A rental firm hires out video and time-lapse equipment. It needs a motorized pan and tilt head that its customers, often careless ones, can put on any tripod and run from the controller the firm already owns. Heads come back knocked, dusty and with marks on them. They must be checked and back on the shelf the same day, so a tired axis should be exchanged in the workshop, not sent away. Work is indoors and outdoors in dry weather, from 0 to 35 °C, often with a microphone close by.

The head must fit these existing things:
- tripods with a 3/8"-16 stud and cameras with a 1/4"-20 socket, both to ISO 1222
- the firm's plates and accessory clamps, which use a 38 mm dovetail with 45° flanks
- the controller: 12 V, two outputs for two-phase stepper motors (1.5 A at the crest), four-pin M8 snap-in sockets; it hangs on the head by a 1/4"-20 screw

Small accessories need at least two 3/8"-16 sockets.

| Need | Target or limit |
|---|---|
| Yearly volume | 1,000 heads |
| Purchase price | about €900 |
| Camera with lens | 2.3 kg, up to 160 mm wide, its centre up to 50 mm off the tilt axis |
| Torque, each axis | 2 N m rated, 3 N m peak |
| Speed, each axis | 20°/s |
| Range, each axis | full circle, no stop |
| Play, each axis | 0.1° at most |
| Power lost | camera stays where it is |
| Knock on a stopped axis | 6 N m without damage |
| Noise | 35 dB(A) at 1 m at most |
| Case temperature | 60 °C at most in air of 35 °C |
| Packed size, without leads | 250 x 210 x 110 mm |
| Mass | 2.5 kg at most |
| Exchange of one axis drive | 15 minutes, hand keys only |

**Design reasoning**

## What the camera asks of each axis

The camera weighs 2.3 × 9.81 = 22.6 N. At 50 mm off the tilt axis it needs 1.13 N m. The arm, clamp and plate weigh about 3 N and sit less than 72 mm from the axis, which adds at most 0.22 N m. Tilt therefore needs 1.35 N m, inside the 2 N m rating. On a level tripod, pan needs only drag and acceleration.

## One-sided arm, and the same drive twice

| Choice | Taken | Other option | Why the other loses |
|---|---|---|---|
| Camera support | L-arm on one side | yoke with a far bearing | 160 camera + 64 drive + 20 for two legs + at least 10 for the far post = 254 mm; the limit is 250 |
| Drives | two identical boxes | a pan base and a tilt box | twice the casting dies, each for 1,000 pieces instead of 2,000 |
| Gearing | worm, 40:1 | planetary gearbox | it can be driven backwards, so it needs a brake; cheap ones have about 1° of play |
| Worm ratio | 40:1, single start | 20:1, two starts | 0.27 × 20 × 48% = 2.6 N m, short of the peak |
| Worm bearings | adjustable carrier | bored in the housing | a centre distance 0.05 mm too large adds 0.13° of play |

The pan box lies flat with its output disc down. The disc stays on the tripod and the box turns above it. A corner bracket carries the second box upright, with its disc facing inward. The tilt axis is 176.5 mm above the base and crosses the pan axis. The bracket's upright leg is 75 mm long, 20 more than the other. With equal legs, a lens that points straight down would hit the pan box 92 mm from the tilt axis. The longer leg clears 92 + 20 = 112 mm and makes the packed head 187 + 20 = 207 mm high. The clamp's centre is 89 mm from the arm's upright, so half of a 160 mm camera fits.

## Torque through the worm

The motor is a NEMA 17 stepper, 38 mm long, with 0.42 N m of holding torque. Microstepping with 1.5 A at the crest leaves 0.42/√2 = 0.30 N m, and I take 0.27 at speed. At 20°/s it turns at 133 rpm.

The worm has a 10.4 mm pitch diameter and module 0.8, so its lead angle is 4.4°. With friction of 0.15 from rest the mesh passes 32%.

| | Tilt | Pan |
|---|---|---|
| Needed | 1.35 N m | drag and acceleration |
| Rated / peak | 2 / 3 N m | 2 / 3 N m |
| Available from rest | 0.27 × 40 × 32% − 0.35 drag = 3.1 N m | same |

The worm holds without power as long as friction stays above about 0.07. A 6 N m knock puts 6/0.016 = 375 N on the wheel. One tooth, 1.26 × 6 mm at the pitch line, then carries 50 MPa of shear, where the bronze allows 90. Bending at its root is higher and still has to be worked out.

## Taking out the play

The worm runs in two 688 bearings in a carrier, and a threaded ring takes out their end play. The carrier slides toward the wheel on a tab in a machined slot. Two set screws, reached from outside, set the mesh, and two long screws then lock it. The intended 0.02 mm at the 16 mm pitch radius is 0.07°. A set screw in the wheel's hub takes up the key's play, and a felt ring behind the disc damps what is left.

Each output shaft has two flanged bearings, 46 mm apart. On the tilt axis the camera hangs 110.5 mm from the disc bearing. That gives 22.6 × 110.5/46 = 54 N on the far bearing and 77 N on the near one. With the gear forces at 3 N m the radial load on each stays under 200 N, against about 1 kN of static rating. A wave spring of 180 N keeps both seated against the felt's 55 N.

## Quiet motor, warm box

The motor hangs on a steel and rubber damper and drives through an Oldham coupling, so no metal path carries its vibration. Rubber also blocks heat, so two soft silicone pads lead it into the walls. The loss is 1.5² × 2.4 Ω = 5.4 W. At about 3 K/W from box to air, the case runs 16 K over the air.

## Balancing and gripping the camera

The arm slides 47.5 mm on the tilt disc, for height. The clamp slides 17 mm along the arm. The plate slides 15 mm each way from the middle, until a stop screw under it meets the clamp. The arm's edges carry the same 38 mm dovetail as the plate, so the firm's clamps fit it. The jaw opens 5 mm. The two lips overlap the plate by 2 mm each, so it lifts out.

The plate's top has no rubber, so on a flat plate a camera could twist if its screw is loose. As the head tilts, that could wind the screw out and drop the camera. A lip across the plate's end, 4 mm high and 3 mm thick, therefore backs the camera. The screw's slot lets it meet any camera whose back is 9 to 41 mm behind its socket. The customer pushes the camera against the lip, then tightens the screw; a camera left clear of it can still turn until it meets it. A camera whose base runs further back than 41 mm would stand on the lip, so it can't lie flat on this plate. The clamp also takes the firm's own plates, but on one without a lip only the screw keeps the camera from twisting.

## Pieces and how they are made

A housing milled from solid starts as a 91 × 70 × 55 mm block of 0.95 kg, most of it chips. At 2,000 a year, and at this price, I cast it. Casting asks for draft, even walls and rooms that open at the ends. The seats, the carrier's slot, the dowel holes and the threads are then machined.

| Pieces | Material | Process |
|---|---|---|
| Housing, gear cap, motor cap | aluminium A380 | die-cast, machined, powder coated |
| Corner bracket | aluminium 6061-T6 | sawn from an extrusion, milled, powder coated |
| Arm, clamp body, jaw, camera plate | aluminium 6061-T6 | milled, anodised |
| Output disc, knob | aluminium 6061-T6 | turned, anodised |
| Carrier | aluminium 6061-T6 | sawn, bored, milled |
| Output shaft, end washer, preload ring | stainless steel 303 | turned |
| Worm | steel 16MnCr5 | turned, case-hardened, ground, polished |
| Round cover | aluminium 5052 | laser-cut |
| Felt ring, gap pads | wool felt, silicone | die-cut |
| Jaw springs | stainless steel 304 | coiled |

Bought: motors, dampers, couplings, bearings, throated bronze wheels, wave springs, keys, screws, dowels, grommets, cable ties and leads.

## Leads that never cross a joint

Both boxes pan together. The controller hangs on the pan box's 1/4"-20 socket and pans with them, so no slip ring is needed. One coiled four-core lead leaves each box through a notch in the rim, which the motor cap closes. It is tied behind a grommet, so a pull doesn't reach the motor's plug.

## Assembly and exchange

1. Press the upper bearing into the housing and stick the felt on.
2. Slide the motor in with its damper, coupling and pads, and screw it to the bulkhead.
3. Stand the wheel in its three ribs and pass the shaft through it. Add the spring, washer and end screw, lock the wheel with its set screw, then fit the disc.
4. Put the carrier in past the wheel, slide it into mesh, set it and lock it.
5. Connect the lead and close the caps and cover.
6. Screw both boxes to the bracket, then fit the arm with its clamp on, and the plate.

Each box is held to the bracket by one 3/8" screw and squared by two dowels. An exchange of the pan drive undoes that screw and the controller's; the tilt drive needs its bracket screw and the arm's. A spare for the tilt axis also needs the arm's dowel in its disc.

## Check against the brief

| Target | Verdict |
|---|---|
| 1,000 a year | met by the processes chosen |
| €900 | not costed, which has to be done before release; served by the shared box, casting, and the catalogue motor and wheel |
| Tripod, camera, dovetail and controller fits | tripod, dovetail and controller met; camera met where its base ends within 41 mm behind the socket; missed on this plate for deeper ones |
| 3/8" sockets | met: two on each box |
| Camera 2.3 kg, 160 mm wide, 50 mm off axis | width met: 89 mm for its half width, with the clamp at its outer end; load to be tested, 1.35 N m needed |
| 2 N m rated, 3 N m peak | to be tested; 3.1 N m by calculation, a thin margin at the peak, so also at 0 °C, where the grease is stiffest |
| 20°/s | to be tested; 133 rpm at the motor |
| Full circle | pan met; tilt met for the empty arm, and for cameras that stay within 112 mm of the tilt axis; missed for longer ones |
| Play 0.1° | not shown; 0.07° as set at the wheel's tightest place. The other 0.03° allows 0.01 mm of runout, and the wheel's 0.01 mm of clearance on its shaft can use that up, as its set screw pushes it off centre. The wheel needs a closer fit and a runout limit in its order, then a test |
| Holds without power | to be tested with vibration |
| Knock 6 N m | not shown; the teeth hold in shear, but one of the worm's bearings takes the same 375 N end-on, over the usual limit of half a 688's static rating of about 0.7 kN. The carrier needs bearings that bear more thrust, then a test |
| 35 dB(A) | to be tested |
| Case 60 °C | to be tested; about 51 °C expected in the shade. Sun on the dark coat adds to that and must be worked out; a lighter coat would cut it |
| 250 x 210 x 110 mm | met: 225 x 207 x 94 mm, with the knob open, the plate at its end and the arm down |
| 2.5 kg | met: 2.2 kg |
| Exchange in 15 minutes | to be tested |

Trade-offs I accept:
- The clamp's centre comes no closer than 8.5 mm to the pan axis.
- There are no encoders, so the controller doesn't notice lost steps.
- Felt and sealed bearings keep dust out, but the head has no weather rating.

Two misses that I don't accept need an answer from the firm:
- A lens that reaches more than 112 mm from the tilt axis hits the pan box when it points straight down, so it misses the full circle. A question to the firm: do any of its cameras reach further, so that the leg must use more of the 250 mm side, which is free once the clamp is slid in and the knob closed (225 − 17 − 5 = 203 mm wide)?
- A camera whose base runs more than 41 mm behind its socket can't lie flat on the plate, because the lip is in its way. A question to the firm: are any of its cameras so deep, so that they need a longer plate with its lip further back?

The model below has the 75 mm leg and none longer. I won't release it until the firm has answered, and the worm's bearings, the wheel's fit and the cost are settled too.

design.py (build123d, millimetres) builds the pieces and their assembly, and ends with product, the parts list, where each made piece names the folder of its shop programs. Its other words: bodies: what moves as one, the first standing still; joins: how the copies of a body hold; joints: a tree, each at 0 in the pose drawn; after: joints that move first; holds_by: the pair that keeps a setting, or hand, or load; flexible: thin and springy; stops: copies that meet at the end of a range; couples: gears, screws, belts and cables; followers: pushed along until they touch; springs: their two ends; cables: drawn only; order: each copy with the way it comes from, and how far; show: about six seconds of the product at work; stands: false if it is held, hung or bolted down; mounted: what a wall, door or bench holds; slack: loose by nature, but captive; hosted: borne by the machine named in part_of; part_of: the larger machine; carries: the load of its use; yearly: how many are made in a year; spec: the ratings, loads, sizes and flows of such a product; drives: what moves each axis; tools: tool points with their payload. Part 1 of 2:

FILE: design.py
"""Motorized camera pan and tilt head: two like worm drives, a corner bracket, an L-arm and a dovetail clamp."""
from functools import cache
from math import atan2, cos, degrees, hypot, pi, radians, sin, sqrt, tan

from build123d import *


# Threads: major diameter, pitch, tap drill
M3, M4, M5, M17 = (3, 0.5, 2.5), (4, 0.7, 3.3), (5, 0.8, 4.2), (17, 1, 16)
QUARTER = (6.35, 1.27, 5.1)  # 1/4"-20 UNC, camera thread to ISO 1222
THREE_EIGHTHS = (9.525, 1.5875, 8)  # 3/8"-16 UNC, tripod thread to ISO 1222
M3_CLEAR, LEAD_IN, DRILL_POINT = 3.4, 0.3, 140
M3_HEAD, M3_SUNK, M4_SUNK = 5.5, 6.72, 8.96  # heads to ISO 4762 and ISO 10642
SEAT_PRESS, JOURNAL_PRESS, SLIDE, SLIP = 0.01, 0.005, 0.01, 0.02  # on the diameter: M6 seat, k5 journals, g6 shaft, slip fits; each bearing has one tight ring and one that slides home

# Drive box. Z is the output axis, with the disc toward -Z; X runs to the lead's end; the step stands toward -Y.
BOX, EDGE_R = 55, 2.5
HALF = BOX / 2
X_GEAR, X_STEP, X_MOTOR = -19, 21, 72
Y_STEP, Y_FRONT = -20, -5
Y_REAR, Y_MID = Y_FRONT + BOX, Y_FRONT + HALF
WALL, DECK, CORE_DRAFT, CAST_R = 2.5, 3, 1, 0.8  # side walls, bearing walls, draft and corners of the rooms
BULKHEAD_FROM, BULKHEAD_TO = 18, 21
CORNER, CORNER_RIB = 3.5, 6.5  # cap screws and their ribs, from the outer faces
CAP_THREAD, CAP_DRILL = 9, 11
PANEL_X, PANEL_L, PANEL_W, PANEL_R, PANEL_DEPTH = -0.5, 27, 39, 4, 0.4
EJECTOR_D, EJECTOR_DEPTH, EJECTOR_Z = 5, 0.2, 21.5
EJECTORS = [(-15, Y_STEP), (14, Y_STEP), (28.5, Y_FRONT), (68.5, Y_FRONT)]
REAR_SOCKET_X, RINGS, RING_W, RING_DEPTH = 23, (13, 25, 37), 1, 0.4
REAR_THREAD, REAR_DRILL, REAR_BOSS_Y = 7, 9, 39.5
JACK_X, JACK_Z, JACK_SPOT, JACK_L = 21, (6.5, -11.5), 5.5, 16
TOP_SOCKET_X, SOCKET_BOSS, SOCKET_CHAMFER = 18, 15, 0.5
SOCKET_THREAD, SOCKET_DRILL, TOP_BOSS_Z = 7, 9.5, 16.5
GROOVE_W, GROOVE_DEPTH = 5, 1.5
GROOVES = [((28, Y_MID), (59.5, Y_MID)), ((-3.5, Y_MID), (8.5, Y_MID)), ((TOP_SOCKET_X, 32.5), (TOP_SOCKET_X, 43.5))]
NOTCH_W, NOTCH_MOUTH, NOTCH_STEP, LEAD_X, LEAD_Z, LEAD_D = 4.4, 5.2, 0.8, 69.7, -2, 3.6
GROMMET_L, GROMMET_LIP, TIE_W = WALL + 0.1, 0.5, 1.8  # the lip hooks behind the wall, and the tie on it takes the lead's pull
COVER_SEAT, COVER_D, COVER_T = 29, 28.5, 0.8

# End caps
CAP_H, CAP_FLANGE, CAP_NOTCH, CAP_DRAFT, CAP_EDGE = 9.5, 2.5, 6.8, 1.5, 1
CAP_SCREW_L, LUG_AT, LUG_H, LUG_PLAY = 10, 12, 1.5, 0.25
GEAR_CAP_W = Y_REAR - Y_STEP
PAD_L, PAD_W, PAD_H, PAD_CHAMFER = 28, 35, 2, 0.8
PAD_AT = (-11.5, 8)
MOUNT_BOSS_L, GEAR_CAP_FLOOR, MOTOR_CAP_FLOOR = 13, CAP_H - WALL, CAP_H - 3.5  # the motor cap carries the bracket
DOWEL_D, DOWEL_L, DOWEL_AT, DOWEL_HOLE, DOWEL_BORE = 3, 8, 16, 4.5, 3.05  # bonded at one end, free at the other

MODULE, TEETH, PRESSURE, BACKLASH = 0.8, 40, 20, 0.02  # axial module; under 0.1 degree at the output, as set by the mesh screws
WORM_PITCH_D, WORM_SHOULDER, WORM_TAPER = 10.4, 10.2, 1.5
WORM_LEAD = pi * MODULE
WORM_D, WORM_ROOT = WORM_PITCH_D + 2 * MODULE, WORM_PITCH_D - 2.5 * MODULE
WORM_GAP = WORM_LEAD / 2 - 2.5 * MODULE * tan(radians(PRESSURE))  # width of the groove at its root
WHEEL_PITCH_D = MODULE * TEETH
WHEEL_D, WHEEL_W, WHEEL_BORE, WHEEL_LEAD_IN, HUB_D, HUB_L = 34, 6, 12, 0.5, 20, 14.5
WORM_Y = (WHEEL_PITCH_D + WORM_PITCH_D) / 2
KEY, KEY_L, KEY_Z, KEY_SEAT, KEYWAY_TO, KEY_PLAY = 4, 12, 4.5, 2.5, 7.8, 0.03  # parallel key to DIN 6885; its round nose leads it into the wheel
WHEEL_SCREW_Z, WHEEL_SCREW_L, WHEEL_FLAT, WHEEL_FLAT_L, WHEEL_FLAT_R = 10, 5, 5.5, 10, 2  # holds the wheel on its shoulder, and takes the key's play away
NEST_R, NEST_Z, NEST_RIB, NEST_FROM = 10.6, 16.2, 3, -5  # with the cover side down, the wheel stands on its hub between three ribs until the shaft comes
CHANNEL_W, CHANNEL_DEPTH = 9, 0.4  # room for the wheel in the stepped wall

# Output shaft on flanged bearings: an F6802 at the disc, and an F6801 whose inner ring slides under a wave spring
SHAFT_D, BEARING_D, BEARING_W, BEARING_RING, BEARING_FLANGE = 15, 24, 5, 17.9, 26
UPPER_BEARING_D, UPPER_BEARING_RING, UPPER_BEARING_FLANGE, UPPER_BEARING_Z = 21, 14.9, 23, 23.5  # Z: its outer face; the lower one lies flush with the housing
BEARING_FLANGE_T, FLANGE_PLAY, BEARING_BOSS = 1.1, 0.3, 30
BEARING_SEAT, UPPER_SEAT = BEARING_D + SLIP, UPPER_BEARING_D - SEAT_PRESS
SHAFT_JOURNAL, SHAFT_BODY, SHAFT_TOP, SHAFT_SHOULDER, SHAFT_LEAD_IN = SHAFT_D + JOURNAL_PRESS, SHAFT_D - 0.1, WHEEL_BORE - SLIDE, 17.5, 0.5
SHAFT_END = UPPER_BEARING_Z + SHAFT_LEAD_IN
WAVE_D, WAVE_BORE, WAVE_T, WAVE_H, WAVE_BITE, WAVES = 17, 12.3, 1, 1.3, 0.2, 3  # four nested turns; it keeps both bearings seated against the felt, also once they have settled
WASHER_Z, WASHER_T, WASHER_HOLE, END_SCREW_L, END_THREAD, END_DRILL = UPPER_BEARING_Z + WAVE_H, 1.5, 4.5, 12, 11, 13.5
WASHER_PILOT = WASHER_Z - SHAFT_END
SHAFT_FLANGE, SHAFT_FLANGE_T, SPIGOT_D, DISC_PCD, DISC_SCREWS, DISC_SCREW_L = 29, 3.5, 14, 23, 4, 8
BASE_THREAD, BASE_DRILL, FLANGE_PROUD = 13.5, 16, 0.3

# Output disc
DISC_D, DISC_T, DISC_GAP, DISC_EDGE = 40, 8, 1, 0.5
DISC_BACK, DISC_FACE = -HALF - DISC_GAP, -HALF - DISC_GAP - DISC_T
DISC_PIN, DISC_PIN_HOLE = (12, 12), 5.5  # anti-twist hole
DISC_RECESS, DISC_SUNK = SHAFT_FLANGE + 0.5, 0.2
FELT_D, FELT_BORE, FELT_T, FELT_SEAT_D, FELT_SEAT = 36, 30, 2, 36.6, 0.8  # squeezed by a tenth: 55 N, and 0.3 N m of drag

# Worm carrier, coupling, damper and motor, along the box's X; places across it are from the worm's axis, along Y and Z
JOURNAL_D, WORM_BEARING_D, WORM_BEARING_W, WORM_BEARING_RING = 8, 16, 5, 10.6
WORM_JOURNAL, WORM_STUB = JOURNAL_D + JOURNAL_PRESS, JOURNAL_D - SLIP
WORM_BEARING_X = 11.2  # inner face of each 688 bearing
WORM_BEARING_OUT = WORM_BEARING_X + WORM_BEARING_W
CARRIER_W, CARRIER_H, CARRIER_END, CARRIER_SEAT, CARRIER_MOUTH, CARRIER_THREAD = 20, 30, -22, 17.5, 13, 5.3
CARRIER_SCREWS, CARRIER_HOLE, CARRIER_SCREW_L = [(-6, -11.2), (-6, 11.2)], 4.6, 45
WHEEL_SLOT_W, WHEEL_SLOT_FROM, WHEEL_SLOT_FLOOR, SCALLOP_D, SCALLOP_DEPTH = 8, -10.7, 5, 8, 3.5
MESH_SHIFT = 4.2  # the carrier passes the wheel so far out of mesh, then slides in along its guide
WAY_Z, WAY_W, WAY_FROM, WAY_TO, WAY_R = sum(JACK_Z) / 2, 24, 3.8, 18, 4.2  # the slot in the bulkhead that keeps the worm in the wheel's middle plane
TAB_FROM, TAB_TO, TAB_END, TAB_R, TAB_PLAY, TAB_LEAD_IN = 6.8, 9.8, 22.8, 1, 0.04, 0.4  # runs in that slot, and the mesh screws push on it
SEAT_FROM, SEAT_TO, SEAT_R = -10, 3, 4  # the bulkhead's machined pad
JACK_DEPTH = Y_REAR - WORM_Y - WAY_TO + WAY_R  # the mesh screws' threads run out into the slot
NEMA_SIDE, NEMA_HOLES, NEMA_PILOT, NEMA_PILOT_H = 42.3, 31, 22, 2  # NEMA 17
DAMPER_EARS = [(s * NEMA_HOLES / 2, s * NEMA_HOLES / 2) for s in (-1, 1)]
MOTOR_EARS = [(-a, b) for a, b in DAMPER_EARS]
DAMPER_X, DAMPER_T, DAMPER_PLATE, DAMPER_D, DAMPER_BUSH, DAMPER_SCREW_L, DAMPER_BOSS, PILOT_H = 23.5, 6, 1.5, 31, 3.5, 8, 8, 1.2
RING_BORE, RING_NOSE, RING_NOSE_L, RING_L, RING_SLOT, RING_SLOT_DEPTH = 13.4, 15.6, 1.8, 6.5, 3, 1.5
COUPLING_D, COUPLING_FROM, COUPLING_HUB, COUPLING_DISC, COUPLING_ROOM, TENON_W, TENON_H = 12, 17.8, 5, 4.2, 15, 3, 1.8
COUPLING_FLOAT = 0.4  # end float of the Oldham disc, between the hub and the worm's shoulder
WORM_END = COUPLING_FROM - COUPLING_FLOAT + TENON_H  # its end is the Oldham coupling's first tenon
MOTOR_FACE, MOTOR_L, MOTOR_SHAFT_D, MOTOR_SHAFT_L, SHAFT_FLAT, MOTOR_THREAD, MOTOR_SCREW_L = DAMPER_X + DAMPER_T, 38, 5, 7, 2, 4.5, 5
SOCKET_Y, SOCKET_Z, SOCKET_H = 29, -15, 4.5  # the motor's 4-way header
# Two soft pads of 3 W/m K lead the motor's heat into the walls, 0.8 K/W together, and pass no noise. The draft of their lands squeezes them 10 to 27%
GAP_PAD, GAP_PAD_T, GAP_PAD_R, GAP_PAD_X, LAND_W, LAND_H, LAND_TO, LAND_RAMP = 28, 3, 2, 49, 31, 0.5, 64, 5

# Corner bracket: the corner is its origin, one leg runs along +X and one along -Z
BRACKET_LEG, BRACKET_W, BRACKET_T, BRACKET_R, GUSSET, GUSSET_R, BRACKET_END_R = 55, 38, 7, 6, 10, 6, 4
POCKET_FROM, POCKET_TO, POCKET_W, POCKET_R, POCKET_DEPTH = 19.5, 52, 26, 4.5, 4
BRACKET_RISE = 20  # the upright leg's extra length, so that a lens that points straight down clears the pan box
TILT_MOUNT, PAN_MOUNT, MOUNT_RUN = 28.5, 38.5 + BRACKET_RISE, 10  # the two screws, from the corner, and the run of their slots
MOUNT_SLOT, MOUNT_HEAD, MOUNT_HEAD_H, MOUNT_SCREW_L = 9.8, 16, 3, 15.9

# L-arm: its origin is the tilt axis on the disc's face. Both legs are Arca-Swiss rails, 38 mm with 45 degree flanks
RAIL_W, RAIL_VEE, ARM_T, ARM_DROP, ARM_REACH, ARM_CORNER_R = 38, 3.5, 10, 72, 99, 5
ARM_SINK_W, ARM_SINK, UPRIGHT_SLOT_TO = 16.5, 5, 47.5
CLAMP_SLOT, CLAMP_SLOT_FROM, CLAMP_SINK_W = 6.5, 25, 13
KEYWAY_W, KEYWAY_DEPTH = 3.05, 3  # runs on the disc's dowel
CLAMP_SCREW_L, CLAMP_HEAD, CLAMP_TRAVEL = 15.9, 12, 17
CLAMP_SINK_FROM = ARM_REACH - CLAMP_TRAVEL + (CLAMP_SINK_W - CLAMP_HEAD) / 2  # stops the screw's head before the knob can reach the arm's end

# Clamp: its origin is its fixing screw on the arm's top face
CLAMP_L, CLAMP_BACK, CLAMP_SPLIT, CLAMP_FLOOR, CLAMP_H, CLAMP_R = 46, 24, -19.7, 12, 17, 1.5
JAW_OUT, JAW_GAP = -25.5, 1.2  # the jaw closes on dovetails down to 37 mm
JAW_IN, JAW_OVER = CLAMP_SPLIT - JAW_GAP, CLAMP_FLOOR + 0.2
JAW_RELIEF, JAW_LIP = 19.3, 17  # half widths of the Arca-Swiss seat
RELIEF_W, RELIEF_FROM, RELIEF_DEPTH, RELIEF_R, CLAMP_BOSS = 16, 5, 4, 1.5, 14
KNOB_Z, TONGUE_T, TONGUE_FROM, TONGUE_TO, TONGUE_PLAY = 6, 4, 10.5, -13.5, 0.1
TONGUE_SLOT_TO = TONGUE_TO + JAW_GAP + 0.1
SPRING_Y, SPRING_D, SPRING_WIRE, SPRING_FREE, SPRING_HOLE = 5.5, 3.6, 0.35, 22, 4
SPRING_IN_BODY, SPRING_IN_JAW = 9, 2
SPRING_L = SPRING_IN_BODY + JAW_GAP + SPRING_IN_JAW
STUD_L, STUD_THREAD, STUD_DRILL, STUD_HOLE = 35, 12, 14, 5.2  # a button head screw, fast in the body
GUIDE_D, GUIDE_L, GUIDE_X, GUIDE_HOLE, GUIDE_BORE = 6, 10, 15, 6.5, 6.05  # pin that runs in the arm's slot
KNOB_D, KNOB_L, KNOB_GRIP, KNOB_R, NECK_D, NECK_R = 19.5, 31.5, 17.5, 1.5, 8.5, 6
FLUTES, FLUTE_D, FLUTE_DEPTH = 8, 4, 0.4
KNOB_THREAD, KNOB_BORE, KNOB_TRAVEL = 13.5, 10, 5  # the knob runs back on the stud until the floor of its bore meets the stud's head

# Camera plate, Arca-Swiss
PLATE_L, PLATE_T, PLATE_R, PLATE_Y = 56, 10, 5, -4
PLATE_LIP, PLATE_LIP_H = 3, 4  # stands against the camera's back, so that the camera can't twist its screw loose
PLATE_SLOT, PLATE_SLOT_L = 5.2, 32
PLATE_SINK_W, PLATE_SINK = 12.4, 6
STOP_Y, STOP_SCREW_L, STOP_THREAD, STOP_DRILL = 25, 5, 6, 7.5  # two screws whose heads run in the clamp's reliefs and catch a plate that slides
CAMERA_SCREW_OUT, CAMERA_SCREW_DROP, CAMERA_RUN_OUT, CAMERA_TIP = 4.5, 0.1, 0.25, 0.3  # drawn up, it stands out as ISO 1222 asks, with three full turns of thread

BASE_Z = 70
PAN_Z = BASE_Z - DISC_FACE
CORNER_X, CORNER_Z = X_MOTOR + CAP_H, PAN_Z + PAN_MOUNT
TILT_X, TILT_Z = CORNER_X + TILT_MOUNT, CORNER_Z + CAP_H + X_MOTOR
ARM_X = TILT_X + DISC_FACE
CLAMP_X, CLAMP_Z = ARM_X - ARM_REACH, TILT_Z - ARM_DROP + ARM_T
COIL_D, COIL_PITCH, PLUG_D, PLUG_L, PLUG_GRIP_FROM, PLUG_GRIP_RIBS = 15.4, 4.3, 8.5, 26, 12, 6
PLUG_NOSE, PLUG_NOSE_L, PLUG_BORE, PLUG_PINS = 6.6, 7, 5.4, [(-1.7, -0.5), (1.7, -0.5), (-1.1, 1.45), (1.1, 1.45)]  # M8 snap-in to IEC 61076-2-104

UP = (Align.CENTER, Align.CENTER, Align.MIN)
DOWN = (Align.CENTER, Align.CENTER, Align.MAX)


def slope(angle):
    return tan(radians(angle))


def turned(points):
    """A solid of revolution about Z through (radius, z) points."""
    with BuildPart() as part:
        with BuildSketch(Plane.XZ):
            with BuildLine():
                Polyline(*points, close=True)
            make_face()
        revolve(axis=Axis.Z)
    return part.part


def drilled(d, depth, chamfer_by=0.0, flat=False):
    """A blind hole that goes down from z = 0."""
    mouth = [(d / 2 + chamfer_by, 0), (d / 2, -chamfer_by)] if chamfer_by else [(d / 2, 0)]
    return turned([(0, 0), *mouth, (d / 2, -depth), (0, -depth - (0 if flat else d / 2 / slope(DRILL_POINT / 2)))])


def tapped(thread, length, depth, flat=False, chamfer_by=0.0):
    """A blind tapped hole that goes down from z = 0: the thread, and the tap drill's hole beyond it."""
    r, core = thread[0] / 2, thread[2] / 2
    mouth = [(r + chamfer_by, 0), (r, -chamfer_by)] if chamfer_by else [(r, 0)]
    return turned([(0, 0), *mouth, (r, -length), (core, -length), (core, -depth), (0, -depth - (0 if flat else core / slope(DRILL_POINT / 2)))])


def bored(d, depth, chamfer_by=LEAD_IN):
    """A through bore that goes down from z = 0, with a lead-in at each end."""
    r = d / 2
    return turned([(0, 0), (r + chamfer_by, 0), (r, -chamfer_by), (r, chamfer_by - depth), (r + chamfer_by, -depth), (0, -depth)])


def face_plane(at, out, across=None):
    return Plane(origin=at, z_dir=out, x_dir=across or ((0, 1, 0) if out[0] else (1, 0, 0)))


def drafted(sketch, height, angle):
    """A sketch extruded up or down from z = 0, with walls that lean in."""
    with BuildPart() as part:
        extrude(sketch, amount=abs(height), dir=(0, 0, height))
        draft([f for f in part.faces() if abs(f.normal_at().Z) < 0.5], Plane.XY if height > 0 else Plane.YX, angle)
    return part.part


def notched(width, height, notch_w, notch_h, nose_r, root_r):
    """A rectangle with its four corners notched out."""
    with BuildSketch() as shape:
        Rectangle(width, height - 2 * notch_h)
        Rectangle(width - 2 * notch_w, height)
        noses = [v for v in shape.vertices() if abs(v.X) < width / 2 - 0.01 and abs(v.Y) < height / 2 - 0.01]
        roots = [v for v in shape.vertices() if v not in noses]
        fillet(noses, nose_r)
        fillet([v for v in shape.vertices() if any((Vector(v) - Vector(r)).length < 0.01 for r in roots)], root_r)
    return shape.sketch


def corner_screws(width):
    return [(a * (width / 2 - CORNER), b * (HALF - CORNER)) for a in (-1, 1) for b in (-1, 1)]


# ---------------------------------------------------------------- drive box
ENDS = [(face_plane((X_GEAR, (Y_STEP + Y_REAR) / 2, 0), (-1, 0, 0)), GEAR_CAP_W), (face_plane((X_MOTOR, Y_MID, 0), (1, 0, 0)), BOX)]
REAR = face_plane((0, Y_REAR, 0), (0, 1, 0))  # its y is the box's -Z
NOTCH = Location(face_plane((LEAD_X, Y_FRONT, LEAD_Z), (0, -1, 0)))


@cache
def housing_skin():
    """The housing's outside, with all that the die prints on it."""
    with BuildPart() as part:
        with BuildSketch() as plan:
            lean = (Y_FRONT - Y_STEP) * slope(CAP_DRAFT)
            Polygon((X_GEAR, Y_STEP), (X_STEP - lean, Y_STEP), (X_STEP, Y_FRONT), (X_MOTOR, Y_FRONT), (X_MOTOR, Y_REAR), (X_GEAR, Y_REAR), align=None)
            step = plan.vertices().filter_by_position(Axis.X, 0, X_STEP).sort_by(Axis.Y)
            fillet(step[0], EDGE_R + 0.5)
            fillet(plan.vertices().filter_by_position(Axis.X, X_STEP - 0.01, X_STEP + 0.01), EDGE_R - 0.5)
        extrude(amount=HALF, both=True)
        decks = part.faces().filter_by(Plane.XY).edges()
        fillet([e for e in decks if X_GEAR + 1 < e.center().X < X_MOTOR - 1], EDGE_R)
        with BuildSketch(face_plane((PANEL_X, Y_STEP, 0), (0, -1, 0))):
            RectangleRounded(PANEL_L, PANEL_W, PANEL_R)
        extrude(amount=-PANEL_DEPTH, taper=20, mode=Mode.SUBTRACT)
        with Locations(*[face_plane((x, y, s * EJECTOR_Z), (0, -1, 0)) for x, y in EJECTORS for s in (-1, 1)]):
            Cylinder(EJECTOR_D / 2, EJECTOR_DEPTH, align=DOWN, mode=Mode.SUBTRACT)
        with Locations(REAR * Pos(REAR_SOCKET_X, 0)):
            for r in (d / 2 for d in RINGS):
                add(turned([(r - RING_W / 2, 0), (r - RING_W / 4, -RING_DEPTH), (r + RING_W / 4, -RING_DEPTH), (r + RING_W / 2, 0)]), mode=Mode.SUBTRACT)
        with Locations(*[REAR * Pos(JACK_X, -z) for z in JACK_Z]):
            Cylinder(JACK_SPOT / 2, RING_DEPTH + 0.2, align=DOWN, mode=Mode.SUBTRACT)
        with BuildSketch(Plane.XY.offset(HALF)):
            for a, b in GROOVES:
                SlotCenterPoint((Vector(a) + Vector(b)) / 2, b, GROOVE_W)
        extrude(amount=-GROOVE_DEPTH, taper=8, mode=Mode.SUBTRACT)
    return part.part


def room(end, depth):
    """What a slide leaves hollow, from one open end to the bulkhead, between the corner ribs."""
    plane, width = end
    mouth = notched(width - 2 * WALL, BOX - 2 * DECK, CORNER_RIB - WALL, CORNER_RIB - DECK, 1.5, 1.9)
    with BuildPart() as part:
        add(drafted(mouth, -depth, CORE_DRAFT))
        fillet(part.edges().group_by(Axis.Z)[0], CAST_R)
    return plane * part.part


def top_boss():
    r = SOCKET_BOSS / 2
    return Pos(TOP_SOCKET_X, Y_MID) * turned([(0, TOP_BOSS_Z - r * slope(3)), (r, TOP_BOSS_Z), (r, HALF), (0, HALF)])


def bulkhead_plane(x):
    """Across the worm's axis."""
    return face_plane((x, WORM_Y, 0), (1, 0, 0))


def carrier_seat(x):
    """The pad on the bulkhead, with its face at x."""
    with BuildPart() as part:
        with BuildSketch(bulkhead_plane(BULKHEAD_FROM)):
            with Locations(((SEAT_FROM + SEAT_TO) / 2, 0)):
                RectangleRounded(SEAT_TO - SEAT_FROM, CARRIER_H, SEAT_R)
        extrude(amount=x - BULKHEAD_FROM, taper=10)
    return part.part


def carrier_way(stock=0.0):
    """The slot that guides the carrier's tab."""
    with BuildSketch() as way:
        with Locations(((WAY_FROM + WAY_TO) / 2, WAY_Z)):
            RectangleRounded(WAY_TO - WAY_FROM - 2 * stock, WAY_W - 2 * stock, WAY_R - stock)
    return way.sketch


@cache
def gear_room():
    """The wheel's room, round the two bearing bosses, the wheel's nest and the carrier's seat."""
    r = BEARING_BOSS / 2
    with BuildPart() as part:
        add(room(ENDS[0], BULKHEAD_FROM - X_GEAR))
        for side, z in ((1, UPPER_BEARING_Z - BEARING_W), (-1, HALF - BEARING_W)):
            with BuildSketch(Plane.XY.offset(side * HALF), mode=Mode.PRIVATE) as boss:
                Circle(r)
                tangent = r * cos(radians(45))
                Polygon((-tangent, -tangent), (-2 * tangent - Y_STEP, Y_STEP), (X_STEP, Y_STEP), (X_STEP, r + 1), (-1, r - 0.1), align=None)
            with BuildPart(mode=Mode.SUBTRACT):
                extrude(boss.sketch, amount=HALF, dir=(0, 0, -side))
                split(bisect_by=Plane(origin=(0, 0, side * z), z_dir=(slope(CORE_DRAFT), 0, side)))
        add(top_boss(), mode=Mode.SUBTRACT)
        with BuildSketch(face_plane((X_GEAR, Y_STEP + WALL - CHANNEL_DEPTH, 0), (1, 0, 0))):
            RectangleRounded(2 * WALL, CHANNEL_W, 1, align=(Align.MIN, Align.CENTER))
        extrude(amount=BULKHEAD_FROM - X_GEAR, taper=CORE_DRAFT)
        rail = NEST_R + NEST_RIB / 2 - BULKHEAD_FROM * slope(CORE_DRAFT)
        for y, tip in ((-rail, NEST_FROM), (rail, NEST_FROM), (0, NEST_R)):
            with BuildSketch(face_plane((BULKHEAD_FROM, y, NEST_Z), (1, 0, 0))):
                Rectangle(NEST_RIB, 2 * NEST_RIB, align=(Align.CENTER, Align.MIN))
            extrude(amount=tip - BULKHEAD_FROM, taper=CORE_DRAFT, mode=Mode.SUBTRACT)
        add(carrier_seat(CARRIER_SEAT), mode=Mode.SUBTRACT)
    return part.part


@cache
def motor_room():
    """The motor's room, round the bosses of the sockets and screws, the damper's pilot and the lands of the gap pads."""
    with BuildPart() as part:
        add(room(ENDS[1], X_MOTOR - BULKHEAD_TO))
        add(top_boss(), mode=Mode.SUBTRACT)
        with BuildPart(mode=Mode.SUBTRACT):
            with BuildSketch(REAR):
                for x, z, r in [(REAR_SOCKET_X, 0, 5), *[(JACK_X, z, 3.2) for z in JACK_Z]]:
                    with Locations((x, -z)):
                        Circle(r)
                    Polygon((BULKHEAD_FROM, -z - r - 0.4), (x + 0.3, -z - r + 0.05), (x + 0.3, -z + r - 0.05), (BULKHEAD_FROM, -z + r + 0.4), align=None)
            extrude(amount=-HALF)
            split(bisect_by=Plane(origin=(BULKHEAD_TO, REAR_BOSS_Y, 0), z_dir=(-slope(CORE_DRAFT), 1, 0)))
        rise = DAMPER_X - BULKHEAD_TO
        with BuildPart(bulkhead_plane(BULKHEAD_TO), mode=Mode.SUBTRACT):
            Cone(NEMA_PILOT / 2 + rise * slope(2) - 0.05, NEMA_PILOT / 2 - PILOT_H * slope(2) - 0.05, rise + PILOT_H, align=UP)
            split(bisect_by=Plane(origin=(BULKHEAD_TO, WORM_Y + SEAT_TO, 0), z_dir=(-slope(3), -1, 0)))
            with Locations(*DAMPER_EARS, *CARRIER_SCREWS):
                Cone(DAMPER_BOSS / 2 + rise * slope(3), DAMPER_BOSS / 2, rise, align=UP)
        wall = lambda x: HALF - DECK - (X_MOTOR - x) * slope(CORE_DRAFT)
        land = [(BULKHEAD_FROM, HALF), (BULKHEAD_FROM, wall(BULKHEAD_FROM) - LAND_H), (LAND_TO, wall(LAND_TO) - LAND_H), (LAND_TO + LAND_RAMP, wall(LAND_TO + LAND_RAMP)), (LAND_TO + LAND_RAMP, HALF)]
        with BuildSketch(Plane.XZ.offset(-WORM_Y)):
            Polygon(*land, align=None)
            mirror(about=Plane.XZ)
        extrude(amount=LAND_W / 2, both=True, mode=Mode.SUBTRACT)
    return part.part


@cache
def bulkhead_holes():
    """Cored holes for the coupling and the damper's screws."""
    with BuildPart() as part:
        with BuildSketch(bulkhead_plane(CARRIER_SEAT - 1)):
            Circle(COUPLING_ROOM / 2)
            with Locations(*DAMPER_EARS):
                Circle(M3_CLEAR / 2 - 0.05)
        extrude(amount=DAMPER_X + PILOT_H - CARRIER_SEAT + 1, taper=-2)
    return part.part


def notch_outline(width):
    """A U round the lead, open at the housing's rim."""
    with BuildSketch() as outline:
        Circle(width / 2)
        Rectangle(width, width, align=(Align.MIN, Align.CENTER))
        split(bisect_by=Plane.YZ.offset(X_MOTOR - LEAD_X), keep=Keep.BOTTOM)
    return outline.sketch


@cache
def lead_notch():
    with BuildPart() as part:
        extrude(NOTCH * notch_outline(NOTCH_MOUTH), amount=-NOTCH_STEP)
        extrude(NOTCH * notch_outline(NOTCH_W), amount=-WALL - 0.5)
    return part.part


@cache
def housing_casting():
    with BuildPart() as part:
        add(housing_skin())
        for hollow in (gear_room(), motor_room(), bulkhead_holes(), lead_notch()):
            add(hollow, mode=Mode.SUBTRACT)
    return part.part


def make_housing():
    lower, upper, cover = BEARING_SEAT / 2, UPPER_SEAT / 2, COVER_SEAT / 2
    lower_flange, upper_flange = (BEARING_FLANGE + FLANGE_PLAY) / 2, (UPPER_BEARING_FLANGE + FLANGE_PLAY) / 2
    low, high = BEARING_FLANGE_T - HALF, UPPER_BEARING_Z - BEARING_FLANGE_T
    with BuildPart() as part:
        add(housing_casting())
        # Both bearing seats in line, the flanges' recesses and the cover's
        add(turned([(0, -HALF), (lower_flange, -HALF), (lower_flange, low), (lower + LEAD_IN, low), (lower, low + LEAD_IN), (lower, 0), (upper, 0), (upper, high - LEAD_IN), (upper + LEAD_IN, high),
                    (upper_flange, high), (upper_flange, HALF - COVER_T), (cover, HALF - COVER_T), (cover, HALF), (0, HALF)]), mode=Mode.SUBTRACT)
        # The carrier's guide and threads, cut in one set-up with its seat
        extrude(bulkhead_plane(BULKHEAD_FROM) * carrier_way(), amount=BULKHEAD_TO - BULKHEAD_FROM, mode=Mode.SUBTRACT)
        with Locations(*[bulkhead_plane(CARRIER_SEAT) * Pos(*at) for at in CARRIER_SCREWS]):
            Cylinder(M4[0] / 2, DAMPER_X - CARRIER_SEAT, align=UP, mode=Mode.SUBTRACT)
        for plane, width in ENDS:
            with Locations(*[plane * Pos(*at) for at in corner_screws(width)]):
                add(tapped(M3, CAP_THREAD, CAP_DRILL), mode=Mode.SUBTRACT)
        with Locations((TOP_SOCKET_X, Y_MID, HALF)):
            add(tapped(THREE_EIGHTHS, SOCKET_THREAD, SOCKET_DRILL, True, SOCKET_CHAMFER), mode=Mode.SUBTRACT)
        with Locations(REAR * Pos(REAR_SOCKET_X, 0)):
            add(tapped(QUARTER, REAR_THREAD, REAR_DRILL, True, LEAD_IN), mode=Mode.SUBTRACT)
        with Locations(*[REAR * Pos(JACK_X, -z) for z in JACK_Z]):
            Cylinder(M3[0] / 2, JACK_DEPTH, align=DOWN, mode=Mode.SUBTRACT)
    return part.part


@cache
def cap_hollow(width, floor):
    with BuildPart() as part:
        add(drafted(notched(width - 2 * WALL, BOX - 2 * DECK, CAP_NOTCH, CAP_NOTCH + WALL - DECK, 4.5, 1.5), floor, 3))
        fillet(part.edges().group_by(Axis.Z)[-1], CAST_R)
    return part.part


@cache
def cap_tray(width, floor):
    """A cap's shell: Z points out of the box from the seam."""
    with BuildSketch() as rim:
        RectangleRounded(width, BOX, EDGE_R)
    with BuildPart() as part:
        add(drafted(notched(width, BOX, CAP_NOTCH, CAP_NOTCH, CAP_NOTCH - CORNER, CAP_EDGE + 0.5), CAP_H, CAP_DRAFT))
        fillet(part.edges().group_by(Axis.Z)[-1], CAP_EDGE)
        add(drafted(rim.sketch, CAP_FLANGE, CAP_DRAFT))
        add(cap_hollow(width, floor), mode=Mode.SUBTRACT)
        with Locations(*corner_screws(width)):
            Cone(M3_CLEAR / 2, M3_CLEAR / 2 + 0.1, CAP_FLANGE, align=UP, mode=Mode.SUBTRACT)
        # Eight lugs that enter the housing's mouth
        lugs = [Pos(s * (width / 2 - WALL), t * LUG_AT) * Rot(0, 0, 90 - 90 * s) for s in (-1, 1) for t in (-1, 1)]
        lugs += [Pos(t * LUG_AT, s * (HALF - DECK)) * Rot(0, 0, 90 * s) for s in (-1, 1) for t in (-1, 1)]
        with BuildSketch(Plane.XY.offset(floor)):
            with Locations(*lugs):
                with Locations((-1.2, 0)):
                    Rectangle(4.4, 2.8)
        extrude(amount=-floor, taper=2.5)
        with BuildSketch():
            with Locations(*lugs):
                with Locations((-LUG_PLAY, 0)):
                    Rectangle(2.8, 2, align=(Align.MAX, Align.CENTER))
        extrude(amount=-LUG_H, taper=10)
    return part.part


def boss(d, bottom, floor):
    """A drafted boss under a cap's floor."""
    foot = d / 2 + (floor - bottom) * slope(2)
    with BuildPart() as part:
        with BuildSketch(Plane.XZ) as half:
            Polygon((0, bottom), (d / 2, bottom), (foot, floor), (foot + 1, floor), (foot + 1, floor + 0.5), (0, floor + 0.5), align=None)
            fillet(half.vertices().sort_by_distance((foot, floor))[0], CAST_R)
        revolve(axis=Axis.Z)
    return part.part


@cache
def gear_cap_casting():
    with BuildPart() as part:
        add(cap_tray(GEAR_CAP_W, GEAR_CAP_FLOOR))
        with BuildSketch(Plane.XY.offset(CAP_H)):
            with Locations(PAD_AT):
                RectangleRounded(PAD_L, PAD_W, 3)
        extrude(amount=PAD_H, taper=5)
        fillet(part.edges().group_by(Axis.Z)[-1], 0.6)
        with Locations(PAD_AT):
            add(boss(SOCKET_BOSS - 1, 0.5, GEAR_CAP_FLOOR))
    return part.part


def make_gear_cap():
    with BuildPart() as part:
        add(gear_cap_casting())
        with Locations((*PAD_AT, CAP_H + PAD_H)):
            add(tapped(THREE_EIGHTHS, SOCKET_THREAD, SOCKET_DRILL, True, PAD_CHAMFER), mode=Mode.SUBTRACT)
    return part.part


@cache
def motor_cap_casting():
    with BuildPart() as part:
        add(cap_tray(BOX, MOTOR_CAP_FLOOR))
        add(boss(SOCKET_BOSS - 1, CAP_H - MOUNT_BOSS_L, MOTOR_CAP_FLOOR))
        with Locations((-DOWEL_AT, 0), (DOWEL_AT, 0)):
            add(boss(6, 2.5, MOTOR_CAP_FLOOR))
    return part.part


def make_motor_cap():
    with BuildPart() as part:
        add(motor_cap_casting())
        with Locations((0, 0, CAP_H)):  # the mounting thread and two dowel holes
            Cylinder(THREE_EIGHTHS[0] / 2, MOUNT_BOSS_L, align=DOWN, mode=Mode.SUBTRACT)
            add(drilled(THREE_EIGHTHS[0], 1, LEAD_IN, True), mode=Mode.SUBTRACT)
            with Locations((-DOWEL_AT, 0), (DOWEL_AT, 0)):
                add(drilled(DOWEL_BORE, DOWEL_HOLE + 0.5, LEAD_IN), mode=Mode.SUBTRACT)
    return part.part


def make_round_cover():
    with BuildPart() as part:
        Cylinder(COVER_D / 2, COVER_T, align=UP)
    return part.part


def make_gap_pad():  # tacky on the motor's side, with a slick skin that slides on the wall
    with BuildPart() as part:
        with BuildSketch():
            RectangleRounded(GAP_PAD, GAP_PAD, GAP_PAD_R)
        extrude(amount=GAP_PAD_T)
    return part.part


# ---------------------------------------------------------------- output
def disc_screws():
    return [(DISC_PCD / 2 * cos(2 * pi * k / DISC_SCREWS), DISC_PCD / 2 * sin(2 * pi * k / DISC_SCREWS)) for k in range(DISC_SCREWS)]


def make_output_disc():
    """Z = 0 is the face that meets the tripod or the arm."""
    r, c, floor = DISC_D / 2, DISC_EDGE, DISC_T - SHAFT_FLANGE_T
    bore, recess = SPIGOT_D / 2, DISC_RECESS / 2
    with BuildPart() as part:
        add(turned([(bore, 0), (r - c, 0), (r, c), (r, DISC_T - LEAD_IN), (r - LEAD_IN, DISC_T), (FELT_SEAT_D / 2, DISC_T), (FELT_SEAT_D / 2, DISC_T - FELT_SEAT),
                    (recess, DISC_T - FELT_SEAT), (recess, floor), (bore + LEAD_IN, floor), (bore, floor - LEAD_IN)]))
        with Locations(*disc_screws()):
            add(turned([(0, 0), (M3_SUNK / 2 + DISC_SUNK, 0), (M3_CLEAR / 2, (M3_SUNK - M3_CLEAR) / 2 + DISC_SUNK), (M3_CLEAR / 2, floor), (0, floor)]), mode=Mode.SUBTRACT)
        with Locations(Pos(*DISC_PIN) * Rot(180, 0, 0)):
            add(drilled(DOWEL_BORE, DISC_PIN_HOLE + 0.5, LEAD_IN), mode=Mode.SUBTRACT)
    return part.part


def shaft_outline():
    """Radius and height, from the spigot in the disc to the far end."""
    r, top, c, face, under = SHAFT_BODY / 2, SHAFT_TOP / 2, LEAD_IN, DISC_FACE + 0.1, DISC_BACK - SHAFT_FLANGE_T
    spigot, flange, back = (SPIGOT_D - SLIP) / 2, SHAFT_FLANGE / 2, DISC_BACK + FLANGE_PROUD
    return [(spigot - c, face), (spigot, face + c), (spigot, under), (flange - c, under), (flange, under + c), (flange, back - c), (flange - c, back),
            (SHAFT_SHOULDER / 2, back), (SHAFT_SHOULDER / 2, -HALF), (SHAFT_JOURNAL / 2, -HALF), (SHAFT_JOURNAL / 2, BEARING_W - HALF), (r, BEARING_W - HALF + c),
            (r, -WHEEL_W / 2), (top, -WHEEL_W / 2), (top, SHAFT_END - SHAFT_LEAD_IN), (top - SHAFT_LEAD_IN, SHAFT_END)]


def make_output_shaft():
    outline = shaft_outline()
    with BuildPart() as part:
        add(turned([(0, outline[0][1]), *outline, (0, SHAFT_END)]))
        with Locations(Pos(0, 0, outline[0][1]) * Rot(180, 0, 0)):
            add(tapped(THREE_EIGHTHS, BASE_THREAD, BASE_DRILL, chamfer_by=LEAD_IN), mode=Mode.SUBTRACT)
        with Locations((0, 0, SHAFT_END)):
            add(tapped(M4, END_THREAD, END_DRILL, chamfer_by=LEAD_IN), mode=Mode.SUBTRACT)
        with Locations(*[(x, y, DISC_BACK + FLANGE_PROUD) for x, y in disc_screws()]):
            Cylinder(M3[0] / 2, SHAFT_FLANGE_T + FLANGE_PROUD, align=DOWN, mode=Mode.SUBTRACT)
        with BuildSketch(face_plane((0, -WHEEL_BORE / 2, KEY_Z), (0, -1, 0))):
            SlotOverall(KEY_L, KEY, rotation=90)
        extrude(amount=-KEY_SEAT, mode=Mode.SUBTRACT)
        with BuildSketch(face_plane((-WHEEL_FLAT, 0, WHEEL_SCREW_Z), (0, -1, 0))):  # flat for the wheel's set screw
            RectangleRounded(WHEEL_BORE / 2, WHEEL_FLAT_L, WHEEL_FLAT_R, align=(Align.MAX, Align.CENTER))
        extrude(amount=WHEEL_BORE / 2, both=True, mode=Mode.SUBTRACT)
    return part.part


def wheel_flank(z, depth, side):
    """The point of the wheel that the worm's flank meets in the plane z, so far from the worm's axis."""
    r, height, pitch_r, rise = hypot(depth, z), WORM_PITCH_D / 2 - depth, WHEEL_PITCH_D / 2, WORM_LEAD / (2 * pi)
    along = side * (WORM_LEAD / 4 + BACKLASH / 2 + (WORM_PITCH_D / 2 - r) * slope(PRESSURE)) - rise * atan2(z, depth)
    contact = -height / (side * slope(PRESSURE) * depth / r - rise * z / r**2)
    return Vector(contact, pitch_r + height).rotate(Axis.Z, degrees((contact - along) / pitch_r))


def wheel_gap(z):
    """The gap between two teeth in the plane z, about the Y axis."""
    tip, top = sqrt((WORM_D / 2) ** 2 - z**2), WORM_PITCH_D / 2 - 1.15 * MODULE
    root = WORM_Y - sqrt((WORM_D / 2 + MODULE / 4) ** 2 - z**2)
    left, right = ([wheel_flank(z, depth, side) for depth in (tip, (tip + top) / 2, top)] for side in (-1, 1))
    with BuildSketch(Plane.XY.offset(z)) as gap:
        with BuildLine():
            ThreePointArc(*left)
            Line(left[2], right[2])
            ThreePointArc(*right[::-1])
            Polyline(right[0], right[0].normalized() * root, left[0].normalized() * root, left[0])
        make_face()
    return gap.sketch


def make_worm_wheel():  # a gear maker's stock wheel, plunge-hobbed so that its teeth wrap round the worm
    bore, r, hub, face, c = WHEEL_BORE / 2, WHEEL_D / 2, HUB_D / 2, WHEEL_W / 2, WHEEL_LEAD_IN
    with BuildPart() as gap:
        loft([wheel_gap((face + 0.2) * k / 2) for k in range(-2, 3)])
    with BuildPart() as part:
        with BuildSketch(Plane.XZ):
            Polygon((bore + c, -face), (r, -face), (r, face), (hub, face), (hub, face + HUB_L - c), (hub - c, face + HUB_L), (bore, face + HUB_L), (bore, c - face), align=None)
            with Locations((WORM_Y, 0)):
                Circle(WORM_PITCH_D / 2 - MODULE, mode=Mode.SUBTRACT)
        revolve(axis=Axis.Z)
        with PolarLocations(0, TEETH):
            add(gap.part, mode=Mode.SUBTRACT, clean=False)
        with Locations((0, 0, -face)):
            Box(KEY + KEY_PLAY, KEYWAY_TO, WHEEL_W + HUB_L, align=(Align.CENTER, Align.MAX, Align.MIN), mode=Mode.SUBTRACT)
        with Locations(face_plane((0, 0, WHEEL_SCREW_Z), (-1, 0, 0))):
            Cylinder(M4[0] / 2, HUB_D, align=UP, mode=Mode.SUBTRACT)
    return part.part


def make_end_washer():  # seats on the shaft's end, and so sets the wave spring's height
    pilot, hole, r = SHAFT_TOP / 2, WASHER_HOLE / 2, WAVE_D / 2
    with BuildPart() as part:
        add(turned([(hole, -WASHER_PILOT), (pilot - LEAD_IN, -WASHER_PILOT), (pilot, LEAD_IN - WASHER_PILOT), (pilot, 0), (r, 0), (r, WASHER_T),
                    (M4_SUNK / 2, WASHER_T), (hole, WASHER_T - M4_SUNK / 2 + hole)]))
    return part.part


def make_friction_ring():  # keeps dust out and drags on the disc
    with BuildPart() as part:
        with BuildSketch():
            Circle(FELT_D / 2)
            Circle(FELT_BORE / 2, mode=Mode.SUBTRACT)
        extrude(amount=FELT_T)
    return part.part


# ---------------------------------------------------------------- worm and carrier: Z is the box's X, X its Y, Y its Z
def worm_outline():
    r, stub, shoulder, tip, c = WORM_JOURNAL / 2, WORM_STUB / 2, WORM_SHOULDER / 2, WORM_D / 2, LEAD_IN
    return [(r - c, -WORM_BEARING_OUT), (r, c - WORM_BEARING_OUT), (r, -WORM_BEARING_X), (shoulder, -WORM_BEARING_X), (tip, WORM_TAPER - WORM_BEARING_X),
            (tip, WORM_BEARING_X - WORM_TAPER), (shoulder, WORM_BEARING_X), (r, WORM_BEARING_X), (r, WORM_BEARING_OUT), (stub, WORM_BEARING_OUT + c),
            (stub, WORM_END - c), (stub - c, WORM_END)]


def make_worm():  # single start, right-hand
    root, over = WORM_ROOT / 2, WORM_D / 2 + 0.1
    wide = WORM_GAP / 2 + (over - root) * slope(PRESSURE)
    with BuildPart() as groove:
        with BuildSketch(Plane.XZ):
            Polygon((root, -WORM_GAP / 2), (over, -wide), (over, wide), (root, WORM_GAP / 2), align=None)
        sweep(path=Edge.make_helix(WORM_LEAD, WORM_LEAD, root), is_frenet=True)
    turns = int(WORM_BEARING_X / WORM_LEAD) + 1
    with BuildPart() as part:
        add(turned([(0, -WORM_BEARING_OUT), *worm_outline(), (0, WORM_END)]))
        for k in range(-turns, turns):
            with Locations((0, 0, k * WORM_LEAD)):
                add(groove.part, mode=Mode.SUBTRACT, clean=False)
        with Locations(*[(0, s * (TENON_W + JOURNAL_D) / 2, WORM_END) for s in (-1, 1)]):
            Box(WORM_D, JOURNAL_D, TENON_H, align=DOWN, mode=Mode.SUBTRACT)
    return part.part


def carrier_tab():
    with BuildSketch() as tab:
        with Locations(((TAB_FROM + TAB_TO) / 2, WAY_Z)):
            RectangleRounded(TAB_TO - TAB_FROM, WAY_W - TAB_PLAY, TAB_R)
    return tab.sketch


SCALLOP_AT = (DAMPER_EARS[1][0] - MESH_SHIFT, DAMPER_EARS[1][1])


def make_carrier():  # both bearings slide into one bore, and the preload ring presses them against its shoulder
    bore, thread_r, mouth = WORM_BEARING_D / 2, M17[0] / 2, CARRIER_MOUTH / 2
    with BuildPart() as part:
        with BuildSketch(Plane.XY.offset(CARRIER_END)):
            Rectangle(CARRIER_W, CARRIER_H)
            with Locations(*CARRIER_SCREWS):
                Circle(CARRIER_HOLE / 2, mode=Mode.SUBTRACT)
        extrude(amount=CARRIER_SEAT - CARRIER_END)
        extrude(Pos(0, 0, CARRIER_SEAT) * carrier_tab(), amount=TAB_END - CARRIER_SEAT)
        chamfer(part.edges().group_by(Axis.Z)[-1], TAB_LEAD_IN)
        add(turned([(0, CARRIER_END), (thread_r + LEAD_IN, CARRIER_END), (thread_r, CARRIER_END + LEAD_IN), (thread_r, CARRIER_END + CARRIER_THREAD), (bore, CARRIER_END + CARRIER_THREAD),
                    (bore, WORM_BEARING_OUT), (mouth, WORM_BEARING_OUT), (mouth, CARRIER_SEAT), (0, CARRIER_SEAT)]), mode=Mode.SUBTRACT)
        with BuildSketch(face_plane((-WHEEL_SLOT_FLOOR, 0, 0), (-1, 0, 0), (0, 0, 1))):  # open toward the seat, so that it passes the wheel
            SlotCenterPoint(((WHEEL_SLOT_FROM + TAB_END) / 2, 0), (TAB_END, 0), WHEEL_SLOT_W)
        extrude(amount=CARRIER_W / 2, mode=Mode.SUBTRACT)
        with Locations((*SCALLOP_AT, CARRIER_SEAT)):  # passes the head of a damper screw
            Cylinder(SCALLOP_D / 2, SCALLOP_DEPTH, align=DOWN, mode=Mode.SUBTRACT)
    return part.part


def make_preload_ring():  # Z = 0 bears on the far bearing's outer ring
    bore, nose, r = RING_BORE / 2, RING_NOSE / 2, M17[0] / 2
    with BuildPart() as part:
        add(turned([(bore, 0), (nose, 0), (nose, RING_NOSE_L), (r, RING_NOSE_L + r - nose), (r, RING_L), (bore, RING_L)]))
        with Locations((0, 0, RING_L)):
            Box(M17[0] + 2, RING_SLOT, RING_SLOT_DEPTH, align=DOWN, mode=Mode.SUBTRACT)
    return part.part


# ---------------------------------------------------------------- bracket and arm
def bracket_profile():
    with BuildSketch() as profile:
        t, g = BRACKET_T, BRACKET_T + GUSSET
        Polygon((0, 0), (0, -BRACKET_LEG - BRACKET_RISE), (t, -BRACKET_LEG - BRACKET_RISE), (t, -g), (g, -t), (BRACKET_LEG, -t), (BRACKET_LEG, 0), align=None)
        fillet([v for v in profile.vertices() if abs(v.X - v.Y - t - g) < 0.01], GUSSET_R)
        fillet(profile.vertices().sort_by_distance((0, 0))[0], BRACKET_R)
    return profile.sketch


# Each leg's outer face: x runs from the corner, z points away from the bracket; where that leg's screw stands; and how much further out its pocket and slot sit
BRACKET_FACES = [(Plane.XY, TILT_MOUNT, 0), (face_plane((0, 0, 0), (-1, 0, 0), (0, 0, -1)), PAN_MOUNT, BRACKET_RISE)]


def make_bracket():
    with BuildPart() as part:
        extrude(Plane.XZ * bracket_profile(), amount=BRACKET_W / 2, both=True)
        fillet([e for e in part.edges().filter_by(GeomType.LINE) if abs(e.length - BRACKET_T) < 0.01], BRACKET_END_R)
        for plane, screw, shift in BRACKET_FACES:
            with BuildSketch(plane.offset(POCKET_DEPTH - BRACKET_T)):
                with Locations(((POCKET_FROM + POCKET_TO) / 2 + shift, 0)):
                    RectangleRounded(POCKET_TO - POCKET_FROM, POCKET_W, POCKET_R)
            extrude(amount=-POCKET_DEPTH - 1, mode=Mode.SUBTRACT)
            with BuildSketch(plane):
                with Locations((TILT_MOUNT + MOUNT_RUN / 2 + shift, 0)):
                    SlotCenterToCenter(MOUNT_RUN, MOUNT_SLOT)
            extrude(amount=-BRACKET_T, mode=Mode.SUBTRACT)
            with Locations(*[plane * Pos(screw, s * DOWEL_AT) for s in (-1, 1)]):
                add(drilled(DOWEL_BORE, DOWEL_HOLE, LEAD_IN), mode=Mode.SUBTRACT)
    return part.part


def make_arm():
    r = RAIL_W / 2
    underside = face_plane((0, 0, -ARM_DROP), (0, 0, -1))  # x runs out along the long leg
    back = face_plane((0, 0, 0), (-1, 0, 0), (0, 0, -1))  # x runs down the upright
    with BuildPart() as part:
        for plane, round_at, root in ((underside, ARM_REACH, 0), (back, 0, ARM_DROP)):
            with BuildSketch(plane):
                with Locations(((round_at + root) / 2, 0)):
                    Rectangle(abs(round_at - root), RAIL_W)
                with Locations((round_at, 0)):
                    Circle(r)
            extrude(amount=-ARM_T)
        fillet(part.edges().filter_by(Axis.Y).sort_by_distance((0, 0, -ARM_DROP))[0], ARM_CORNER_R)
        for section, length in ((face_plane((ARM_T / 2, 0, -ARM_DROP), (0, 0, 1), (0, 1, 0)), ARM_DROP + r), (face_plane((0, 0, ARM_T / 2 - ARM_DROP), (1, 0, 0)), ARM_REACH + r)):
            with BuildSketch(section):
                with Locations((-r, 0), (r, 0)):
                    RegularPolygon(RAIL_VEE, 4)
            extrude(amount=length, mode=Mode.SUBTRACT)
        # Each leg has a slot, with a wider one for the screw's head
        slots = [(back, 0, UPRIGHT_SLOT_TO, MOUNT_SLOT, 0, ARM_T), (back, 0, UPRIGHT_SLOT_TO, ARM_SINK_W, ARM_T - ARM_SINK, ARM_SINK),
                 (underside, CLAMP_SLOT_FROM, ARM_REACH, CLAMP_SLOT, 0, ARM_T), (underside, CLAMP_SINK_FROM, ARM_REACH, CLAMP_SINK_W, 0, ARM_SINK)]
        for plane, a, b, width, start, depth in slots:
            with BuildSketch(plane.offset(-start)):
                with Locations(((a + b) / 2, 0)):
                    SlotCenterToCenter(b - a, width)
            extrude(amount=-depth, mode=Mode.SUBTRACT)
        with BuildSketch(back):
            with Locations((DISC_PIN[0] + UPRIGHT_SLOT_TO / 2, DISC_PIN[1])):
                SlotCenterToCenter(UPRIGHT_SLOT_TO, KEYWAY_W)
        extrude(amount=-KEYWAY_DEPTH, mode=Mode.SUBTRACT)
    return part.part


# ---------------------------------------------------------------- clamp and plate
FLANK = RAIL_W / 2 + PLATE_T / 2 - RAIL_VEE + CLAMP_FLOOR  # half width plus height, anywhere on the 45 degree flank

def jaw_face(side, floor):
    """The Arca-Swiss seat of one jaw, from the floor up."""
    return [(side * JAW_RELIEF, floor), (side * JAW_RELIEF, FLANK - JAW_RELIEF), (side * JAW_LIP, FLANK - JAW_LIP), (side * JAW_LIP, CLAMP_H)]


def relief_pockets():
    with BuildSketch() as pockets:
        with Locations((0, RELIEF_FROM + CLAMP_L / 4), (0, -RELIEF_FROM - CLAMP_L / 4)):
            Rectangle(RELIEF_W, CLAMP_L / 2)
        Circle(CLAMP_BOSS / 2, mode=Mode.SUBTRACT)
        fillet([v for v in pockets.vertices() if abs(v.Y) < CLAMP_BOSS], RELIEF_R)
    return pockets.sketch


def tongue_slots():
    length = CLAMP_L / 2 - TONGUE_FROM + 5
    with BuildSketch() as slots:
        with Locations(*[(s * (TONGUE_FROM - 2 + length / 2), 0) for s in (-1, 1)]):
            RectangleRounded(length, TONGUE_T + TONGUE_PLAY, 1.8)
    return slots.sketch


def make_clamp_body():
    split_face = face_plane((CLAMP_SPLIT, 0, KNOB_Z), (-1, 0, 0))
    with BuildPart() as part:
        with BuildSketch(Plane.XZ):
            Polygon((CLAMP_SPLIT, 0), (CLAMP_BACK, 0), (CLAMP_BACK, CLAMP_H), *jaw_face(1, CLAMP_FLOOR)[::-1], (CLAMP_SPLIT, CLAMP_FLOOR), align=None)
        extrude(amount=CLAMP_L / 2, both=True)
        fillet(part.edges().filter_by(Axis.Z).group_by(Axis.X)[-1] + part.edges().filter_by(Axis.Y).group_by(Axis.X)[-1].group_by(Axis.Z)[-1], CLAMP_R)
        extrude(Pos(0, 0, CLAMP_FLOOR) * relief_pockets(), amount=-RELIEF_DEPTH, mode=Mode.SUBTRACT)
        extrude(split_face * tongue_slots(), amount=CLAMP_SPLIT - TONGUE_SLOT_TO, mode=Mode.SUBTRACT)
        with Locations(split_face):
            add(tapped(M5, STUD_THREAD, STUD_DRILL, chamfer_by=LEAD_IN), mode=Mode.SUBTRACT)
            with Locations((-SPRING_Y, 0), (SPRING_Y, 0)):
                add(drilled(SPRING_HOLE, SPRING_IN_BODY, flat=True), mode=Mode.SUBTRACT)
        Cylinder(QUARTER[0] / 2, CLAMP_FLOOR, align=UP, mode=Mode.SUBTRACT)
        with Locations(Pos(GUIDE_X, 0) * Rot(180, 0, 0)):
            add(drilled(GUIDE_BORE, GUIDE_HOLE + 0.5, LEAD_IN), mode=Mode.SUBTRACT)
    return part.part


def make_jaw():
    inner_face = face_plane((JAW_IN, 0, KNOB_Z), (1, 0, 0))
    with BuildPart() as part:
        with BuildSketch(Plane.XZ):
            Polygon((JAW_OUT, 0), (JAW_IN, 0), (JAW_IN, JAW_OVER), *jaw_face(-1, JAW_OVER), (JAW_OUT, CLAMP_H), align=None)
        extrude(amount=CLAMP_L / 2, both=True)
        fillet(part.edges().filter_by(Axis.Z).group_by(Axis.X)[0] + part.edges().filter_by(Axis.Y).group_by(Axis.X)[0], CLAMP_R)
        with BuildSketch(inner_face):
            with Locations(*[(s * (TONGUE_FROM + CLAMP_L / 2) / 2, 0) for s in (-1, 1)]):
                Rectangle(CLAMP_L / 2 - TONGUE_FROM, TONGUE_T)
        extrude(amount=TONGUE_TO - JAW_IN)
        with Locations(inner_face):
            Cylinder(STUD_HOLE / 2, JAW_IN - JAW_OUT, align=DOWN, mode=Mode.SUBTRACT)
            with Locations((-SPRING_Y, 0), (SPRING_Y, 0)):
                add(drilled(SPRING_HOLE, SPRING_IN_JAW, flat=True), mode=Mode.SUBTRACT)
    return part.part


def knob_outline():
    """Half the knob's section: Z = 0 bears on the jaw."""
    r, neck, shoulder = KNOB_D / 2, NECK_D / 2, KNOB_L - KNOB_GRIP
    with BuildSketch() as half:
        Polygon((0, 0), (neck, 0), (neck, shoulder - (r - neck) * slope(25)), (r, shoulder), (r, KNOB_L), (0, KNOB_L), align=None)
        fillet(half.vertices().filter_by_position(Axis.Y, 1, shoulder - 1), NECK_R)
        fillet(half.vertices().group_by(Axis.X)[-1], KNOB_R)
    return half.sketch


def make_knob():
    with BuildPart() as part:
        revolve(Plane.XZ * knob_outline(), axis=Axis.Z)
        with PolarLocations(KNOB_D / 2 - FLUTE_DEPTH + FLUTE_D / 2, FLUTES):
            Cylinder(FLUTE_D / 2, KNOB_L, align=UP, mode=Mode.SUBTRACT)
        Cylinder(M5[0] / 2, KNOB_THREAD, align=UP, mode=Mode.SUBTRACT)
        with Locations((0, 0, KNOB_L)):
            add(drilled(KNOB_BORE, KNOB_L - KNOB_THREAD, LEAD_IN, True), mode=Mode.SUBTRACT)
    return part.part


def make_jaw_spring():
    with BuildPart() as part:
        with BuildSketch():
            Circle(SPRING_D / 2)
            Circle(SPRING_D / 2 - SPRING_WIRE, mode=Mode.SUBTRACT)
        extrude(amount=SPRING_L)
    return part.part
